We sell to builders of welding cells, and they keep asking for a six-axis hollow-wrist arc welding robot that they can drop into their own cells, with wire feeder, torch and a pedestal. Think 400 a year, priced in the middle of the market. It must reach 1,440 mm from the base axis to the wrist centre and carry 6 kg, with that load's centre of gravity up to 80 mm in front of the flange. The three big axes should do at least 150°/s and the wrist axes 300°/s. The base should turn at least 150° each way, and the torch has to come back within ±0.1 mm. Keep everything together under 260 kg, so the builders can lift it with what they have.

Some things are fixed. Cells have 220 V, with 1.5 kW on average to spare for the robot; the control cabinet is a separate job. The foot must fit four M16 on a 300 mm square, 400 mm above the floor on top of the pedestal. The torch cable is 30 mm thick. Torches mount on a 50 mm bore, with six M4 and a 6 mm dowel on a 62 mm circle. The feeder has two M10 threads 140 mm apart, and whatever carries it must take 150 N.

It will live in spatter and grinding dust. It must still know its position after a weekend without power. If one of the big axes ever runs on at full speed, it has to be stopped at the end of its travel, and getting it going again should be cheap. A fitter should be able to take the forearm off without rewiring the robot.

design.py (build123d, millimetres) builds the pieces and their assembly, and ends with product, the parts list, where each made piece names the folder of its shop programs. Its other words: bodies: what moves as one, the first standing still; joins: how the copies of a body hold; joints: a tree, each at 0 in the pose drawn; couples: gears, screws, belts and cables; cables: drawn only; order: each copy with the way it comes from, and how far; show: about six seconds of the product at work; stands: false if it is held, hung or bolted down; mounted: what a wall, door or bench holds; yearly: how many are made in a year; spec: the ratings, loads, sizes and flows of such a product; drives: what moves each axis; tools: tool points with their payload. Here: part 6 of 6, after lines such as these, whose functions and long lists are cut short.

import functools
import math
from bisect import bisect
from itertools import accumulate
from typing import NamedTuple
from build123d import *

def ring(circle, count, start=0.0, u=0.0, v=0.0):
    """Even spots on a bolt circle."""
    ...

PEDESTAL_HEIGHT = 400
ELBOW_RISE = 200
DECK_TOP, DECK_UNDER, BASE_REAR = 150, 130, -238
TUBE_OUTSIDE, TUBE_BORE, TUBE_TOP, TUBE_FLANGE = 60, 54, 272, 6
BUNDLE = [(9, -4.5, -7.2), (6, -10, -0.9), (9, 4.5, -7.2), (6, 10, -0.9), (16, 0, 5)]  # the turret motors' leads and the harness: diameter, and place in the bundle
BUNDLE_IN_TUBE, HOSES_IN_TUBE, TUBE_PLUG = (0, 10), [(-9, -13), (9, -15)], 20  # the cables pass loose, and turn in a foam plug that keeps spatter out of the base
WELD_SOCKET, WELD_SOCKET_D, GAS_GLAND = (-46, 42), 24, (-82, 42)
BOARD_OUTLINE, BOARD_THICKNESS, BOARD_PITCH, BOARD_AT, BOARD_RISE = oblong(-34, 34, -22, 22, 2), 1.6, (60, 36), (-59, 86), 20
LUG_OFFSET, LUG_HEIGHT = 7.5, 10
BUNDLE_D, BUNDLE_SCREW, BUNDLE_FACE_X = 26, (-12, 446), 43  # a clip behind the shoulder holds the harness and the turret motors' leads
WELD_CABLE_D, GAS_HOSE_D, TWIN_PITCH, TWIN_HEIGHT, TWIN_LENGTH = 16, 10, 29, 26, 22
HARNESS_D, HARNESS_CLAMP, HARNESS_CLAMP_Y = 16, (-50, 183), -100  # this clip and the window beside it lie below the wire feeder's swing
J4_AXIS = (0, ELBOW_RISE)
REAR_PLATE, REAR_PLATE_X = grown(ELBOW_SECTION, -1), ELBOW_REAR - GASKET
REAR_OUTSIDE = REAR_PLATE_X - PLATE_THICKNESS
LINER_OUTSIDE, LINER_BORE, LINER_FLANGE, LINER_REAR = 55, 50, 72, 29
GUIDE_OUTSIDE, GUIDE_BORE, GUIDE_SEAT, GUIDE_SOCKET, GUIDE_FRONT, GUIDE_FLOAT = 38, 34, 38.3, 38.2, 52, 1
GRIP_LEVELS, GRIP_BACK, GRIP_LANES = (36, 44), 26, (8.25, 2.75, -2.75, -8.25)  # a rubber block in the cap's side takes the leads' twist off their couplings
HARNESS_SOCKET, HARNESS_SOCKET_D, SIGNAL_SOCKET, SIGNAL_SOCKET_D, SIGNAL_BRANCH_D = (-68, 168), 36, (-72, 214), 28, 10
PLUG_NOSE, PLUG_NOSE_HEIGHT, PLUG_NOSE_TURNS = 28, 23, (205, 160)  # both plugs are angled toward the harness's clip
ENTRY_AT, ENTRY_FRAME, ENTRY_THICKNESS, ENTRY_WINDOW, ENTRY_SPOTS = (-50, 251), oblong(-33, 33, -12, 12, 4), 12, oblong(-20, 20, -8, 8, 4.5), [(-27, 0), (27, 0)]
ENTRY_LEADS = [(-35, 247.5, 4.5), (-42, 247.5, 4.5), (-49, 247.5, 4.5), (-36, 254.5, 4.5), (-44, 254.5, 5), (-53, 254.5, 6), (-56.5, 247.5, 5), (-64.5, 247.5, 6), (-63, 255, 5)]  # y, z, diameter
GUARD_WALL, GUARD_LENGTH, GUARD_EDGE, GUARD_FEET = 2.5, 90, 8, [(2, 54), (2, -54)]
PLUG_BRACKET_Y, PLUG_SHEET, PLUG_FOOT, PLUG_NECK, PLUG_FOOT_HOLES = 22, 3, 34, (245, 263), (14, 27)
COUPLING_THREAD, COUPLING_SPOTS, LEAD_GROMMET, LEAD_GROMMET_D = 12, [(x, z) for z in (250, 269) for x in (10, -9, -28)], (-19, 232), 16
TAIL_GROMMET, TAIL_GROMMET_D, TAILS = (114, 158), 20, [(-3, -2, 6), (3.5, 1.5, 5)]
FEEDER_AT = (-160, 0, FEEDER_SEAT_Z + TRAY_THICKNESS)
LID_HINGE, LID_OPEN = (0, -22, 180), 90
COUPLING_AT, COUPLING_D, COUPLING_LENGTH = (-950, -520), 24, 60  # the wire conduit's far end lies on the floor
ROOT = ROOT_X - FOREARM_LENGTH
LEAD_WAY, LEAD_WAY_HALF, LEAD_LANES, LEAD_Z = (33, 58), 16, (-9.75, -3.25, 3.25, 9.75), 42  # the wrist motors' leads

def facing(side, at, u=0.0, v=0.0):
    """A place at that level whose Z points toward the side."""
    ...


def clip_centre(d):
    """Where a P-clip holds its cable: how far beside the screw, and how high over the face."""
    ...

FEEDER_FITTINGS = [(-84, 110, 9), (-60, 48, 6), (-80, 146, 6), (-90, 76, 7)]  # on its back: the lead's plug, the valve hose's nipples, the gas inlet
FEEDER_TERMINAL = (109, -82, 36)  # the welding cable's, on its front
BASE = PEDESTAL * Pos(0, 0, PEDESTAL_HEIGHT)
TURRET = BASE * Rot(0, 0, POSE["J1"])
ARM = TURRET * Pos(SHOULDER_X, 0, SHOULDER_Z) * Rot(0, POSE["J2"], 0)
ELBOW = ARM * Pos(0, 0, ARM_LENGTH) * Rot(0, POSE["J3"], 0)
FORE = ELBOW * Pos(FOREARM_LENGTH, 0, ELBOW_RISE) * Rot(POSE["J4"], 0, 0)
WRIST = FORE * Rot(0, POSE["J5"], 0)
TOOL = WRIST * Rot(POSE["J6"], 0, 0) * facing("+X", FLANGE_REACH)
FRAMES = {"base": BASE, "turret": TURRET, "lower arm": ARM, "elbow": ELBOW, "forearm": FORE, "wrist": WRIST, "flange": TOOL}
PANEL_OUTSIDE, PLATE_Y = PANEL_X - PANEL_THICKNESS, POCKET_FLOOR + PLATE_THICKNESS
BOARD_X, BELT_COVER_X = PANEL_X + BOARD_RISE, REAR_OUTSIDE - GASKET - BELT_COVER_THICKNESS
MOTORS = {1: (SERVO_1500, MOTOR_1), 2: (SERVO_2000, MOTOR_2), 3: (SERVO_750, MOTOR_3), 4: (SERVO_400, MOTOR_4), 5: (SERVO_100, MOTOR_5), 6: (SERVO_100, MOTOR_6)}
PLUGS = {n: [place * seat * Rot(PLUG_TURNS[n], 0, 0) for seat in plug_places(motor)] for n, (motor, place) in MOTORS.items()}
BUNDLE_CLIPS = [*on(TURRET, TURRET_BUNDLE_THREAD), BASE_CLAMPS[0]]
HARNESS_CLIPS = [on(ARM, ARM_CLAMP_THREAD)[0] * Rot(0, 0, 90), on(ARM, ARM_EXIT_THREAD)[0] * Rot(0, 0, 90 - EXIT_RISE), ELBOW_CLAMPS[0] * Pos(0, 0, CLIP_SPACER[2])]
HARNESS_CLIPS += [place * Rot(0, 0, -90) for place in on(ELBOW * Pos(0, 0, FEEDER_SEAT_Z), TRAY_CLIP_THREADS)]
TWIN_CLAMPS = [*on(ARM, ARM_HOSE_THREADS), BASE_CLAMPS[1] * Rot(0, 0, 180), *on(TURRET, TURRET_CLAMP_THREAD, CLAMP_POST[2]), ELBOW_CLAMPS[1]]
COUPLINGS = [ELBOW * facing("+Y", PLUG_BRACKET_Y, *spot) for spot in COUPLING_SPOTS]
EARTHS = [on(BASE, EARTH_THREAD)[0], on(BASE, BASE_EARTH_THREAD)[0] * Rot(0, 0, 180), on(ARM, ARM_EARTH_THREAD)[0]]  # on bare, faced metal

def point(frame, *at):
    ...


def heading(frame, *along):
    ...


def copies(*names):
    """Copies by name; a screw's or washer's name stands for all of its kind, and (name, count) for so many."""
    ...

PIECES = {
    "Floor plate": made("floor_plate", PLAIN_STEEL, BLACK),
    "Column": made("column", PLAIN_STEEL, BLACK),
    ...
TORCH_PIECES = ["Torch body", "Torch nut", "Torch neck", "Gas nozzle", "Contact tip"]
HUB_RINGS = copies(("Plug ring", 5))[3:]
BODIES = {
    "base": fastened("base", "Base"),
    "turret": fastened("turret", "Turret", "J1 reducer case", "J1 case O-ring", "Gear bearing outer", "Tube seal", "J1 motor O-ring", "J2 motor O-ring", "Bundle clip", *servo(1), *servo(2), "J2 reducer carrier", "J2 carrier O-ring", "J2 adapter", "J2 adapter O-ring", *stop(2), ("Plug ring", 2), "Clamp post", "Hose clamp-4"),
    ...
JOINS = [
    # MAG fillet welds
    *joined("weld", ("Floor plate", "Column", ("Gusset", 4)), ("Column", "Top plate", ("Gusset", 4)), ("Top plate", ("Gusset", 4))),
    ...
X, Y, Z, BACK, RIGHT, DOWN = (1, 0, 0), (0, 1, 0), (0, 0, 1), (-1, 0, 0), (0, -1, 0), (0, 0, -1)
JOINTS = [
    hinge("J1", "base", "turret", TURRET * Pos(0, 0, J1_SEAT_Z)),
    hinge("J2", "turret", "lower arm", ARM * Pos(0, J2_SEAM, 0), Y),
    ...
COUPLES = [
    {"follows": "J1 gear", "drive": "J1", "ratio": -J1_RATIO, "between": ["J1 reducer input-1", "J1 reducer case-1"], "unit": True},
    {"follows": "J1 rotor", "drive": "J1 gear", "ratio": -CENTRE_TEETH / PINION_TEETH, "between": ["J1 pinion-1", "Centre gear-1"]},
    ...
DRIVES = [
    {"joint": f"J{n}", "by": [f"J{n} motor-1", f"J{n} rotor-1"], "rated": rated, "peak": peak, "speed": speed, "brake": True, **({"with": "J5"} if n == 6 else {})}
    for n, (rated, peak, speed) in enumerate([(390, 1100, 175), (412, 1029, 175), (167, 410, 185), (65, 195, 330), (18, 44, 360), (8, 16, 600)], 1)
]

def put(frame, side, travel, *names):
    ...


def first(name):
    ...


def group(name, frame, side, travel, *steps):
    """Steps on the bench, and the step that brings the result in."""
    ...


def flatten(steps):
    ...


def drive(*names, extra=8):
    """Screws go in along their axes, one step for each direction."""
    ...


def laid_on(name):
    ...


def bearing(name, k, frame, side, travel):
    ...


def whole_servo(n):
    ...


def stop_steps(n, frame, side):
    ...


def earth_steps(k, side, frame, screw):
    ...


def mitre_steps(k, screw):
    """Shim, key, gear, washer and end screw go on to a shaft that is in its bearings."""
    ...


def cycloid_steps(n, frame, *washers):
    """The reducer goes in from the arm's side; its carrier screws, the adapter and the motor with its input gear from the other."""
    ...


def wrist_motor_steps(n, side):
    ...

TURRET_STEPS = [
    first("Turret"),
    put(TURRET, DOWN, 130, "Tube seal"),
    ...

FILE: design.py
PANEL_STEPS = [
    first("Connector plate"),
    put(BASE, BACK, 30, "Encoder socket", "Power socket", "Welding socket", "Gas gland"),
    put(BASE, X, 20, "Welding socket nut", ("Board spacer", 4)),
    earth_steps(1, X, BASE, "Earth screw"),
    drive("Socket screw"),
    put(BASE, X, 20, "Battery board"),
    drive("Board screw"),
    put(BASE, BACK, 10, "Battery gasket"),
    put(BASE, BACK, 10, "Battery cover"),
    drive("Battery cover screw"),
]
WRIST_STEPS = [
    first("Wrist housing"),
    group(
        "countershaft", WRIST, X, 80,
        first("Counter sleeve"),
        bearing("Counter bearing", 2, WRIST, X, 15),
        put(WRIST, X, 50, "Countershaft"),
        put(WRIST, BACK, 45, "Bearing spacer"),
        bearing("Counter bearing", 1, WRIST, BACK, 30),
        mitre_steps(2, "Counter mitre screw"),
    ),
    put(WRIST, X, 40, "Wrist tube"),
    put(WRIST, BACK, 15, "Wrist grommet"),
    put(WRIST, X, 15, "Wrist dowel-2", "Wrist dowel-3"),
    put(WRIST, Y, 25, "Wrist dowel-1"),
    group(
        "J6 output", WRIST, X, 40,
        first("Wrist cap"),
        bearing("J6 bearing", 1, WRIST, BACK, 15),
        put(WRIST, X, 15, "J6 seal"),
        put(WRIST, BACK, 15, "J6 spindle"),
        group("tool flange", WRIST, X, 25, first("Tool flange"), put(TOOL, Z, 15, "Torch dowel")),  # pressed on an anvil, so that no force passes through the J6 bearing
        drive("Flange screw"),
        put(WRIST, BACK, 15, "J6 rear seal"),
    ),
    drive("Wrist cap screw"),
    drive("Sleeve set screw", extra=25),
    put(WRIST, Z, 10, "Wrist plug ring-1", "Wrist plug ring-2"),
    put(WRIST, DOWN, 10, "Wrist plug ring-3", "Wrist plug ring-4"),
    drive("Wrist grease plug"),
]
FOREARM_STEPS = [
    first("Forearm"),
    {"put": copies("Lead seal"), "path": [[round(length * v, 2) for v in heading(FORE, *side)] for side, length in ((X, 40), (Z, 8), (RIGHT, 110))]},
    group("wrist", FORE, X, 150, *WRIST_STEPS),
    group("J5 reducer", FORE, Y, 45, {"put": copies("J5 circular spline", "J5 flexspline", "J5 wave generator")}, put(FORE, Y, 25, "J5 pulley"), drive("J5 pulley set screw", extra=40)),
    drive("J5 case screw"),
    drive("J5 output screw", extra=100),
    put(FORE, RIGHT, 30, "Bearing holder"),
    drive("Bearing holder screw"),
    group(
        "J6 input", FORE, RIGHT, 45,
        first("Trunnion"),
        bearing("Support bearing", 1, FORE, Y, 20),
        bearing("Input bearing", 1, FORE, RIGHT, 20),
        put(FORE, RIGHT, 10, "Input circlip"),
        put(FORE, RIGHT, 35, "J6 pulley"),
        mitre_steps(1, "Input mitre screw"),
    ),
    drive("Trunnion screw", extra=25),
    group(
        "idler", FORE, RIGHT, 35,
        first("Idler seat"),
        bearing("Idler bearing", 1, FORE, Y, 20),
        put(FORE, Y, 10, "Idler clip"),
        put(FORE, RIGHT, 20, "Idler pulley"),
        put(FORE, Y, 10, "Idler washer"),
        drive("Idler end screw"),
    ),
    drive("Idler seat screw"),
    wrist_motor_steps(5, Y),
    wrist_motor_steps(6, RIGHT),
    *(laid_on(name) for name in ("J5 belt", "J6 motor belt", "J6 wrist belt")),
    put(FORE, Y, 20, "Cover gasket-1"),
    put(FORE, Y, 25, "Left cover"),
    put(FORE, RIGHT, 20, "Cover gasket-2"),
    put(FORE, RIGHT, 25, "Right cover"),
    drive("Left cover screw", "Right cover screw"),
    put(FORE, BACK, 20, "Liner"),
    put(FORE, BACK, 240, "J4 circular spline", "J4 flexspline", "J4 wave generator"),
    drive("J4 output screw"),
    put(FORE, BACK, 150, "J4 pulley"),
    drive("J4 pulley set screw"),
]
ORDER = flatten([
    first("Floor plate"),
    put(BASE, Z, 20, "Column"),
    put(BASE, Z, 20, ("Gusset", 4)),
    put(BASE, Z, 20, "Top plate"),
    put(BASE, Z, 35, ("Base dowel", 2)),
    group("turret on base", BASE, Z, 30, *TURRET_STEPS),
    put(BASE, Z, 20, "Foot washer"),
    drive("Foot bolt"),
    stop_steps(1, BASE, Z),
    put(BASE, Z, 20, "Plug ring-1"),
    put(BASE, Y, 20, "Base plug ring"),
    drive("J1 grease plug", "Base grease plug"),
    put(TURRET, Z, 20, "Clamp post"),
    put(TURRET, Z, 20, "Hose clamp-4"),
    drive("Turret clamp screw"),
    put(BASE, BACK, 20, "Connector gasket"),
    group("connector panel", BASE, BACK, 40, *PANEL_STEPS),
    drive("Connector plate screw"),
    put(TURRET, BACK, 20, "Bundle clip"),
    drive("Bundle clip screw"),
    put(TURRET, Z, 20, "J1 motor O-ring"),
    group("J1 drive", TURRET, Z, 70, whole_servo(1), put(TURRET, DOWN, 50, "J1 pinion"), drive("Pinion set screw")),
    drive("J1 motor screw"),
    cycloid_steps(2, TURRET),
    put(ARM, RIGHT, 50, "Lower arm"),
    put(ARM, RIGHT, 55, "J2 case washer"),
    drive("J2 case screw", extra=30),
    put(ARM, Y, 15, "Harness clip-1"),
    earth_steps(3, Y, ARM, "Arm earth screw"),
    put(ARM, BACK, 20, ("Hose clamp", 2)),
    put(ARM, RIGHT, 15, *HUB_RINGS, "Harness clip-2"),
    drive("Harness clip screw", "Hose clamp screw", "Hub grease plug"),
    group("elbow", ELBOW, Y, 40, first("Elbow"), cycloid_steps(3, ELBOW, "J3 carrier washer")),
    put(ARM, RIGHT, 45, "J3 case washer"),
    drive("J3 case screw", extra=25),
    put(ARM, RIGHT, 60, "Hub cover"),
    drive("Hub cover screw", extra=60),
    group("forearm", ELBOW, X, 230, *FOREARM_STEPS),
    put(ELBOW, BACK, 130, "J4 spline washer"),
    drive("J4 spline screw", extra=110),
    group("J4 drive", ELBOW, BACK, 170, whole_servo(4), put(ELBOW, BACK, 35, "J4 motor plate"), drive("J4 motor screw"), put(ELBOW, BACK, 30, "J4 motor pulley"), drive("J4 driver set screw")),
    put(ELBOW, BACK, 45, "J4 plate screw-1"),  # finger-tight, with the belt slack
    laid_on("J4 belt"),
    bearing("Pulley bearing", 1, ELBOW, BACK, 30),
    put(ELBOW, BACK, 20, ("Plate dowel", 2)),
    put(ELBOW, BACK, 20, "Rear gasket"),
    group(
        "rear plate", ELBOW, BACK, GUARD_LENGTH + 10,
        first("Rear plate"),
        put(ELBOW, BACK, 20, "Harness socket", "Signal socket", "Entry frame"),
        put(ELBOW, X, 20, "Harness socket nut", "Signal socket nut"),
        drive("Entry frame screw"),
        put(ELBOW, X, 20, "Lead guard"),
        drive("Guard screw", extra=GUARD_LENGTH),
    ),
    drive("Rear plate screw"),
    put(ELBOW, BACK, 60, "J4 plate screw-2", "J4 plate screw-3"),  # the belt is tensioned through the window, and all three are tightened
    put(ELBOW, BACK, 20, "Belt gasket"),
    put(ELBOW, BACK, 20, "Belt cover"),
    drive("Belt cover screw"),
    put(ELBOW, BACK, 15, "Tail grommet"),
    put(ELBOW, BACK, 20, "Liner seal"),
    put(ELBOW, BACK, 320, "Torch guide"),
    group("guide cap", ELBOW, BACK, 50, first("Guide cap"), put(ELBOW, X, 35, "Lead grip")),
    drive("Guide cap screw", extra=40),
    put(ELBOW, RIGHT, 30, "Cable bracket"),
    drive("Cable bracket screw"),
    put(ELBOW, BACK, 20, "Clip spacer", "Hose clamp-5"),
    put(ELBOW, BACK, 20, "Harness clip-3"),
    drive("Elbow clip screw", "Elbow clamp screw"),
    group("tray", ELBOW, BACK, 100, first("Feeder tray"), put(ELBOW, DOWN, 30, "Harness clip-4", "Harness clip-5"), drive("Tray clip screw")),
    drive("Tray screw"),
    put(ELBOW, BACK, 20, "Plug bracket"),
    drive("Plug bracket screw"),
    put(ELBOW, Y, 20, ("Lead coupling", 6)),
    put(ELBOW, RIGHT, 15, ("Coupling nut", 6), "Lead grommet"),
    put(ELBOW, Z, 60, "Wire feeder", "Feeder lid"),
    put(ELBOW, DOWN, 15, "Feeder washer"),
    drive("Feeder bolt"),
    put(TOOL, Z, 15, "Insulator"),
    put(TOOL, Z, 15, "Sensor dowel"),
    put(TOOL, Z, 15, "Sensor flange", "Shock sensor"),
    put(TOOL, Z, 15, ("Bolt sleeve", 6)),
    put(TOOL, Z, 15, "Torch washer"),
    drive("Torch screw"),
    put(TOOL, Z, 35, *TORCH_PIECES),
    drive("Torch clamp screw"),
    put(BASE, Z, 30, "Conduit coupling"),
])


def cable(d, finish, *runs):
    """A cable through runs of (body, station, ...); a station is a spot in that link's frame and the way on from there."""
    return {"d": d, "finish": finish, "through": [[body, point(FRAMES[body], *at), heading(FRAMES[body], *ahead)] for body, *stations in runs for at, ahead in stations]}


def into_plug(body, n, k):
    """The station at which a lead ends in a motor's power (0) or encoder (1) plug."""
    seat, d = FRAMES[body].inverse() * PLUGS[n][k], MOTORS[n][0].plug
    return point(seat, 0.7 * d, 1.4 * d, 0), heading(seat, *RIGHT)


def station(body, place, at, ahead):
    """The station at a spot of a piece that lies at that place."""
    seat = FRAMES[body].inverse() * place
    return point(seat, *at), heading(seat, *ahead)


def in_clip(body, place, d, sense, x=0, z=0):
    """Through a P-clip, that far from its middle."""
    beside, high = clip_centre(d)
    return [station(body, place, (beside + x, sense * y, high + z), (0, sense, 0)) for y in (-8, 8)]


def in_harness_clip(body, k, sense, z=0):
    return in_clip(body, HARNESS_CLIPS[k], HARNESS_D, sense, z=z)


def in_twin(body, k, side, sense):
    """Through a twin clamp: the welding cable's bore (-1) or the gas hose's (1)."""
    return [station(body, TWIN_CLAMPS[k], (side * TWIN_PITCH / 2, sense * y, TWIN_HEIGHT / 2), (0, sense, 0)) for y in (-12, 12)]

def through_j1(k, finish, inlet, *runs):
    """A cable of the bundle: from the connector plate to the clip under the deck, round the slack loop in the drum, and up the J1 tube to the turret's clip."""
    (d, x, z), (u, v) = BUNDLE[k], BUNDLE_IN_TUBE
    loop = [station("base", BASE * Rot(0, 0, turn), (r + x, 0, high - z), (inward, -1, fall)) for turn, r, high, inward, fall in J1_LOOP]
    rise = ((u - J1_BEND, v + x, DECK_UNDER - 20 - J1_BEND - z), X), ((u + z, v + x, DECK_UNDER - 20), Z)
    base = "base", *inlet, *in_clip("base", BUNDLE_CLIPS[1], BUNDLE_D, 1, x, z), *loop, *rise
    return cable(d, finish, base, ("turret", ((u + z, v + x, TUBE_TOP), Z), *in_clip("turret", BUNDLE_CLIPS[0], BUNDLE_D, -1, x, -z)), *runs)


def up_the_arm(d, finish, side, inlet, slack, round_j2, *runs):
    """Welding cable or gas hose: clamped under the deck, slack in the drum, up the J1 tube to the turret's clamp, and round J2 to the lower arm's two."""
    spot = HOSES_IN_TUBE[side > 0]
    base = "base", *inlet, *in_twin("base", 2, side, 1), *slack, ((*spot, DECK_UNDER - 20), Z)
    turret = "turret", ((*spot, TUBE_TOP - 8), Z), *in_twin("turret", 3, side, -1), round_j2[0]
    return cable(d, finish, base, turret, ("lower arm", round_j2[1], *in_twin("lower arm", 0, side, -1), *in_twin("lower arm", 1, side, -1)), *runs)


def under_tray(z):
    return [spot for k in (3, 4) for spot in in_harness_clip("elbow", k, -1, z)]


def into_nose(k):
    """The station at which the harness ends in its power (0) or signal (1) plug."""
    place = ELBOW * facing("-X", REAR_OUTSIDE, *(HARNESS_SOCKET, SIGNAL_SOCKET)[k]) * Rot(0, 0, PLUG_NOSE_TURNS[k])
    return station("elbow", place, (PLUG_NOSE, 0, PLUG_NOSE_HEIGHT), BACK)


def on_feeder(k, ahead):
    """The station at one of the fittings on the feeder's back."""
    y, z, _ = FEEDER_FITTINGS[k]
    return (FEEDER_AT[0] - 134, y, FEEDER_AT[2] + z), ahead


def into_terminal():
    """Straight into the welding cable's terminal on the feeder's front."""
    return [station("elbow", ELBOW * Pos(*FEEDER_AT) * Pos(*FEEDER_TERMINAL), (x, 0, 0), BACK) for x in (16, 0)]


def loom(k, socket, turn, loop):
    """From the back of one of the elbow's sockets, by a short loop behind the guard, out through the entry frame."""
    y, z, _ = ENTRY_LEADS[k]
    return [((REAR_OUTSIDE + 14, *ring(12, 1, turn, *socket)[0]), X), loop, ((REAR_PLATE_X, y, z), BACK), ((REAR_OUTSIDE - ENTRY_THICKNESS, y, z), BACK)]


def to_coupling(k, socket, turn, loop, outside):
    return cable(ENTRY_LEADS[k][2], SHEATH, ("elbow", *loom(k, socket, turn, loop), outside, station("elbow", COUPLINGS[k], (0, 0, -14), Z)))


def j3_lead(plug, k, socket, turn, loop, outside, *down):
    """Through the plug bracket's grommet, and down to the J3 motor."""
    grommet = (LEAD_GROMMET[0] + (-3, 3)[plug], PLUG_BRACKET_Y, LEAD_GROMMET[1]), Y
    return cable(ENTRY_LEADS[k][2], SHEATH, ("elbow", *loom(k, socket, turn, loop), outside, grommet, *down, into_plug("elbow", 3, plug)))


def from_coupling(k):
    return station("elbow", COUPLINGS[k], (0, 0, 30), Z)


def wrist_lead(n, k, lane, outside, *loop):
    """From its coupling through the grip in the guide's cap, round the guide in a slack lay, through the lead seal, and by a loop that lets the motor come out of its window with its plugs on."""
    r = (GUIDE_OUTSIDE + LINER_BORE) / 4
    spread = math.degrees(GRIP_LANES[lane] / r)
    grip = [((REAR_OUTSIDE - GRIP_BACK, y, ELBOW_RISE + GRIP_LANES[lane]), RIGHT) for y in (GRIP_LEVELS[1], GRIP_LEVELS[0] + 1)]
    lay = [station("elbow", ELBOW * Pos(0, *J4_AXIS) * Rot(turn + spread, 0, 0), (x, r, 0), (1, 0, slope)) for x, turn, slope in J4_LAY]
    rise = station("forearm", FORE * Rot(90 + spread, 0, 0), (ROOT + 10, r, 0), X), ((ROOT + 46, LEAD_LANES[lane], LEAD_Z), X)
    return cable(ENTRY_LEADS[lane][2], SHEATH, ("elbow", from_coupling(lane), outside, *grip, *lay), ("forearm", *rise, *loop, into_plug("forearm", n, k)))


def j4_tail(k, coupling, outside, *inside):
    """From its coupling through the belt cover's grommet and the bulkhead's notch; it is plugged to the motor on the bench."""
    y, z, d = TAILS[k]
    grommet = [((BELT_COVER_X + x, TAIL_GROMMET[0] + y, TAIL_GROMMET[1] + z), X) for x in (-2, 6)]
    return cable(d, SHEATH, ("elbow", from_coupling(coupling), outside, *grommet, *inside, into_plug("elbow", 4, k)))


def earth_lead(body, k, *stations):
    lug = FRAMES[body].inverse() * EARTHS[k]
    return cable(4, "#9bb52a plastic", (body, (point(lug, LUG_OFFSET, 0, LUG_HEIGHT), heading(lug, *Z)), *stations))


# Rails, all from the controller's cabinet, whose stop button drops the drives' contactor and lets the brakes close:
#   220 V three-phase from six servo drives, each with its overload trip, by the power socket. Peak: J1 24 A, J2 32 A (2.5 mm2, on its six 40 A poles);
#   J3 13 A (1 mm2), J4 8 A (0.75 mm2), J5 and J6 3 A (0.3 mm2), on twelve of its 16 A poles and on the harness socket's 13 A poles.
#   24 V 3.5 A for the brakes: one relay output a drive, and one pair in each motor's power lead; seven 16 A poles, the return being common.
#   5 V 1 A for the encoders: a serial input on each drive, by the encoder socket and the signal socket, which carry no mains; 3.3 V from the fused cell on the battery board keeps their turns when it is off.
#   24 V 4 A for the feeder and the gas valve, and the shock sensor's stop input: by the same two sockets and the feeder lead; the sensor's pair lies in the torch cable.
#   350 A from the welding source: welding socket, welding cable, feeder, torch cable. The work clamp is the return. Gas: gas hose, the feeder's valve, torch cable. Wire: conduit, feeder, torch cable.
#   Earth: from the power socket to the lugs on connector plate and base, by a core of the harness to the lug on the lower arm, by a core in each power lead to the link that carries the motor,
#   and through the harness socket's shell and toothed nut to the rear plate.
# J1 and J2 have leads of their own; those of J3 to J6 share the harness as far as the elbow, power and signals each in a screen and with a plug of their own.
# The harness is threaded from the base with its elbow plugs on, one behind the other, and their split, angled backshells are fitted afterwards.
# Every cable is clamped on both sides of each joint. Free lengths, with what the joint draws at most: J1 1,060 (160 degrees of twist a metre); J2 680 (635) for the harness, and 470 (440) for welding cable and gas hose;
# J3 550 (435) for the harness, and 620 (475) for the welding cable; J4 253 (247). The loops over J3 lie outside the lower arm's plane, and cross it only at the cable bracket.
SHEATH, SLEEVE = "black rubber", "#18283c plastic"
PINS_X = PANEL_OUTSIDE + 16
BASE_BRANCH = (-120, 70, 82), (1, 0.15, 0.45)
J1_LOOP, J1_BEND = [(50, 113, 103, 0, -0.15), (-10, 118, 82, 0, -0.17), (-70, 118, 62, 0, -0.12), (-120, 118, 53, 0.1, -0.04), (-160, 120, 49, -0.35, 0)], 62  # turn, radius, height, and the slopes of both
J4_LAY = [(LINER_REAR, 0, 0), (60, 30, 0.6), (95, 88, 0.62), (130, 142, 0.5), (172, 168, 0), (218, 130, -0.5)]  # x, turn, slope
CABLES = [
    through_j1(0, SHEATH, [((PINS_X, 64, 86), X), ((-64, 81, 119), (1, 0.4, 0.2))], ("turret", ((10, 52, 513), (-0.1, 1, 0)), ((4, 102, 444), (-0.2, -0.1, -1)), into_plug("turret", 1, 0))),
    through_j1(1, SHEATH, [((PINS_X, 4, 84), X), ((-87, 60, 109), (1, 0.6, 0.2))], ("turret", ((3, 11, 497), (-1, 0.8, 0.7)), ((-21, 73, 454), (-0.2, 0.1, -1)), into_plug("turret", 1, 1))),
    through_j1(2, SHEATH, [((PINS_X, 80, 86), X), ((-56, 94, 121), (1, 0.3, 0.1))], ("turret", ((46, 92, 527), (0.5, 1, 0.2)), into_plug("turret", 2, 0))),
    through_j1(3, SHEATH, [((PINS_X, 18, 32), X), ((-103, 83, 83), (1, 0.6, 1))], ("turret", ((46, 52, 537), (0.2, 1, 0.6)), ((69, 145, 538), (0.7, 1, -0.4)), into_plug("turret", 2, 1))),
    through_j1(  # the harness
        4, SLEEVE, [((PINS_X, 72, 60), X), BASE_BRANCH],
        ("turret", ((20, 45, 652), (-0.6, 0.2, 1)), ((-41, 14, 728), (-0.6, -0.9, 1)), ((-52, -76, 737), (0.3, -1, -0.9))),
        ("lower arm", *in_harness_clip("lower arm", 0, -1), ((16, -126, 183), (0.4, -1, 0.7)), ((0, -164, 285), Z), ((21, -153, 430), (0, -0.1, 1)), ((-10, -184, 486), (-1, -0.5, 0.4)), *in_harness_clip("lower arm", 1, 1)),
        ("lower arm", ((-135, -271, 510), (0.2, -1, 0.3)), ((23, -253, 692), (1, 0.4, 0.6))),
        ("elbow", *in_harness_clip("elbow", 2, -1), into_nose(0)),
    ),
    cable(SIGNAL_BRANCH_D, SLEEVE, ("base", ((PINS_X, 10, 58), X), BASE_BRANCH)),  # its signal branches
    cable(SIGNAL_BRANCH_D, SLEEVE, ("elbow", in_harness_clip("elbow", 2, -1)[1], into_nose(1))),
    up_the_arm(  # the welding cable
        WELD_CABLE_D, SLEEVE, -1, [((PINS_X - 2, *WELD_SOCKET), X), ((-123, -59, 87), (1, -0.3, 0.7))],
        [((98, -32, 97), (0, 1, -0.8)), ((45, 1, 56), (-1, -0.1, 0))],
        [((5, -170, 319), (0.8, -1, 0.2)), ((-41, -206, 11), (-0.4, 0.3, 1))],
        ("lower arm", ((-105, -196, 428), (-0.7, -0.5, 1)), ((-185, -264, 521), (-0.3, 0, 1)), ((-98, -218, 646), (1, -0.2, 0.3))),
        ("elbow", *in_twin("elbow", 4, -1, -1), *into_terminal()),
    ),
    up_the_arm(  # the gas hose
        GAS_HOSE_D, SHEATH, 1, [((x, *GAS_GLAND), X) for x in (PANEL_OUTSIDE - 25, PINS_X)] + [((-149, -62, 85), (1, 0.4, 0.8)), ((-77, -50, 114), (1, 0, 0.1))],
        [((51, -86, 65), (0.3, 0.4, -1)), ((46, -49, 38), (-0.5, 1, 0))],
        [((48, -173, 324), (1, -0.9, 0.5)), ((-92, -189, 22), (-1, 0.1, 0.8))],
        ("lower arm", ((-112, -181, 410), (-0.7, -1, -0.1)), ((-254, -307, 301), (-1, 0, 0.1)), ((-302, -235, 478), (0.7, 0.4, 1)), ((-101, -248, 617), (1, -0.3, 0.5))),
        ("elbow", *in_twin("elbow", 4, 1, -1), ((22, -85, 118), (-0.3, 0.4, -1)), ((-65, -71, 100), (-1, 0, -0.2)), *under_tray(2.8), ((-346, -74, 150), (0, -0.4, 1)), on_feeder(3, X)),
    ),
    cable(  # the wire conduit, in one free arc
        10, SHEATH,
        ("base", ((*COUPLING_AT, COUPLING_D / 2 - PEDESTAL_HEIGHT), X), ((-448, -456, 109), (0.2, 0.3, 1)), ((-432, -167, 861), (0.3, 0.4, 1))),
        ("elbow", ((FEEDER_AT[0] - 124, -4, ELBOW_RISE + 40), X)),
    ),
    cable(30, SHEATH, ("elbow", ((FEEDER_AT[0] + 120, *J4_AXIS), X), ((LINER_REAR, *J4_AXIS), X)), ("forearm", ((ROOT, 0, 0), X), ((-80, 0, 0), X)), ("wrist", ((60, 0, 0), X)), ("flange", ((0, 0, 80), Z))),  # the torch cable
    to_coupling(0, SIGNAL_SOCKET, 0, ((75, -47, 234), (-0.4, 0.9, 1)), ((11, -22, 249), (-0.3, 1, 0.1))),
    to_coupling(1, HARNESS_SOCKET, 45, ((110, -48, 223), (-0.1, 0.3, 1)), ((-7, -12, 250), (-0.3, 1, 0))),
    to_coupling(2, HARNESS_SOCKET, 315, ((91, -64, 209), (-0.2, 0.5, 1)), ((-25, -11, 250), (-0.3, 1, 0))),
    to_coupling(3, SIGNAL_SOCKET, 288, ((91, -55, 239), (0, 0.6, 1)), ((10, -22, 261), (-0.3, 1, 0.4))),
    to_coupling(4, SIGNAL_SOCKET, 72, ((85, -54, 243), (-0.3, 0.5, 1)), ((-6, -18, 265), (-0.3, 1, 0.3))),
    to_coupling(5, HARNESS_SOCKET, 225, ((85, -70, 223), (-0.1, 0.2, 1)), ((-24, -17, 266), (-0.4, 1, 0.2))),
    wrist_lead(5, 1, 0, ((12, 79, 230), (0.1, 0, -1)), ((-302, -9, 41), (1, 0.1, 0.2)), ((-276, -9, 61), (0.6, 0, 1)), ((-266, -30, 93), (-0.2, -1, 0)), ((-275, -46, 74), (-0.2, 0.2, -1))),
    wrist_lead(5, 0, 1, ((2, 85, 227), (0.5, 0, -1)), ((-301, -14, 43), (1, -0.3, -0.3)), ((-266, 41, 47), (-0.2, 0.8, 1)), ((-275, 23, 93), (-0.1, -1, 0)), ((-276, -2, 73), (0, -0.3, -1))),
    wrist_lead(6, 0, 2, ((-8, 92, 226), (0.8, 0, -1)), ((-317, -10, 50), (0.3, -1, 0.2)), ((-326, -46, 67), (-0.4, -0.2, 1)), ((-334, -17, 92), (-0.1, 1, -0.2)), ((-336, 4, 73), (0.1, 0.3, -1))),
    wrist_lead(6, 1, 3, ((12, 100, 232), DOWN), ((-323, 12, 68), Z), ((-329, 29, 93), (-0.4, 1, 0.1)), ((-336, 46, 70), (0.1, -0.2, -1))),
    j4_tail(0, 5, ((-28, 114, 210), (0.3, 0.2, -1)), ((78, 118, 151), (1, 0.1, 0.1))),
    j4_tail(1, 4, ((-19, 118, 206), (0.2, 0.2, -1)), ((79, 125, 155), (1, 0.2, 0)), ((119, 133, 153), (1, 0.1, 0))),
    j3_lead(0, 7, HARNESS_SOCKET, 135, ((74, -78, 232), (-0.6, 0.4, 1)), ((-17, -28, 238), (-0.3, 1, -0.2)), ((-34, 80, 170), (-0.3, 0.2, -1)), ((-50, 85, 82), (-0.1, 0, -1))),
    j3_lead(1, 6, SIGNAL_SOCKET, 144, ((70, -69, 232), (0, 0.7, 1)), ((-10, -27, 238), (-0.3, 1, -0.2)), ((-28, 99, 174), (-0.3, 0.4, -1)), ((-50, 112, 76), (-0.1, 0.1, -1))),
    cable(  # the feeder lead
        ENTRY_LEADS[8][2], SHEATH,
        ("elbow", *loom(8, SIGNAL_SOCKET, 216, ((75, -70, 236), (-0.2, 0.3, 1))), ((-23, -63, 217), (-0.1, 0.1, -1)), ((8, -62, 127), (0, -0.1, -1)), ((-32, -60, 98), (-1, 0.1, 0.1)), *under_tray(-5), ((-344, -68, 161), (-0.3, -0.3, 1)), on_feeder(0, X)),
    ),
    cable(8, SHEATH, ("elbow", on_feeder(1, BACK), ((-366, -72, 220), Z), on_feeder(2, X))),  # the hose of the feeder's valve
    cable(6, SHEATH, ("flange", ((0, 27, 116), Y), ((0, 56, 153), Z), ((0, 27, 190), RIGHT))),  # the torch's gas bypass
    cable(3, "red plastic", ("base", ((BOARD_X - 9, BOARD_AT[0] + 21, BOARD_AT[1] - 12), (0, 1, 0.15)), ((-214, -16, 90), (0.5, 1, 0.7)), ((PINS_X, 4, 104), BACK))),  # the battery lead
    earth_lead("base", 0, ((-191, 20, 20), Y), ((PINS_X, 64, 32), BACK)),
    earth_lead("base", 1, ((-124, 32, 105), (-1, 0.8, 0)), ((PINS_X, 66, 102), BACK)),
    earth_lead("lower arm", 2, ((-10, -74, 188), X), ((8, -103, 172), (0.2, -1, -0.6))),
]


product = {
    "name": "Six-axis hollow-wrist arc welding robot, 6 kg, 1,440 mm",
    "yearly": 400,
    "pieces": PIECES,
    "bodies": BODIES,
    "joins": JOINS,
    "joints": JOINTS,
    "couples": COUPLES,
    "drives": DRIVES,
    "tools": [{"on": "Tool flange-1", "at": point(TOOL, 0, 0, 0), "payload_kg": 6}],
    "cables": CABLES,
    "order": ORDER,
    "stands": False,
    "mounted": ["Floor plate-1"],
    "show": [
        {"move": {"J1": -45, "J2": -28, "J3": -12, "J4": 60, "J5": -30, "J6": -110, "lid": -LID_OPEN}, "seconds": 1.4},
        {"move": {"J1": -22, "J2": 12, "J3": -6, "J4": 25, "J5": 2, "J6": -60}, "seconds": 1.2},
        {"move": {"J1": 22, "J2": 12, "J3": -6, "J4": -25, "J5": 2, "J6": 110}, "seconds": 2.4, "steady": True},
        {"move": {"J1": 0, "J2": 0, "J3": 0, "J4": 0, "J5": 0, "J6": 0, "lid": 0}, "seconds": 1.2},
    ],
    # The watts are the mean draw at work; the feeder's seat is rated for 15 kg
    "spec": {"grams": 225000, "volts": 220, "watts": 1500, "loads": [{"on": "Feeder tray-1", "newtons": 150}]},
}
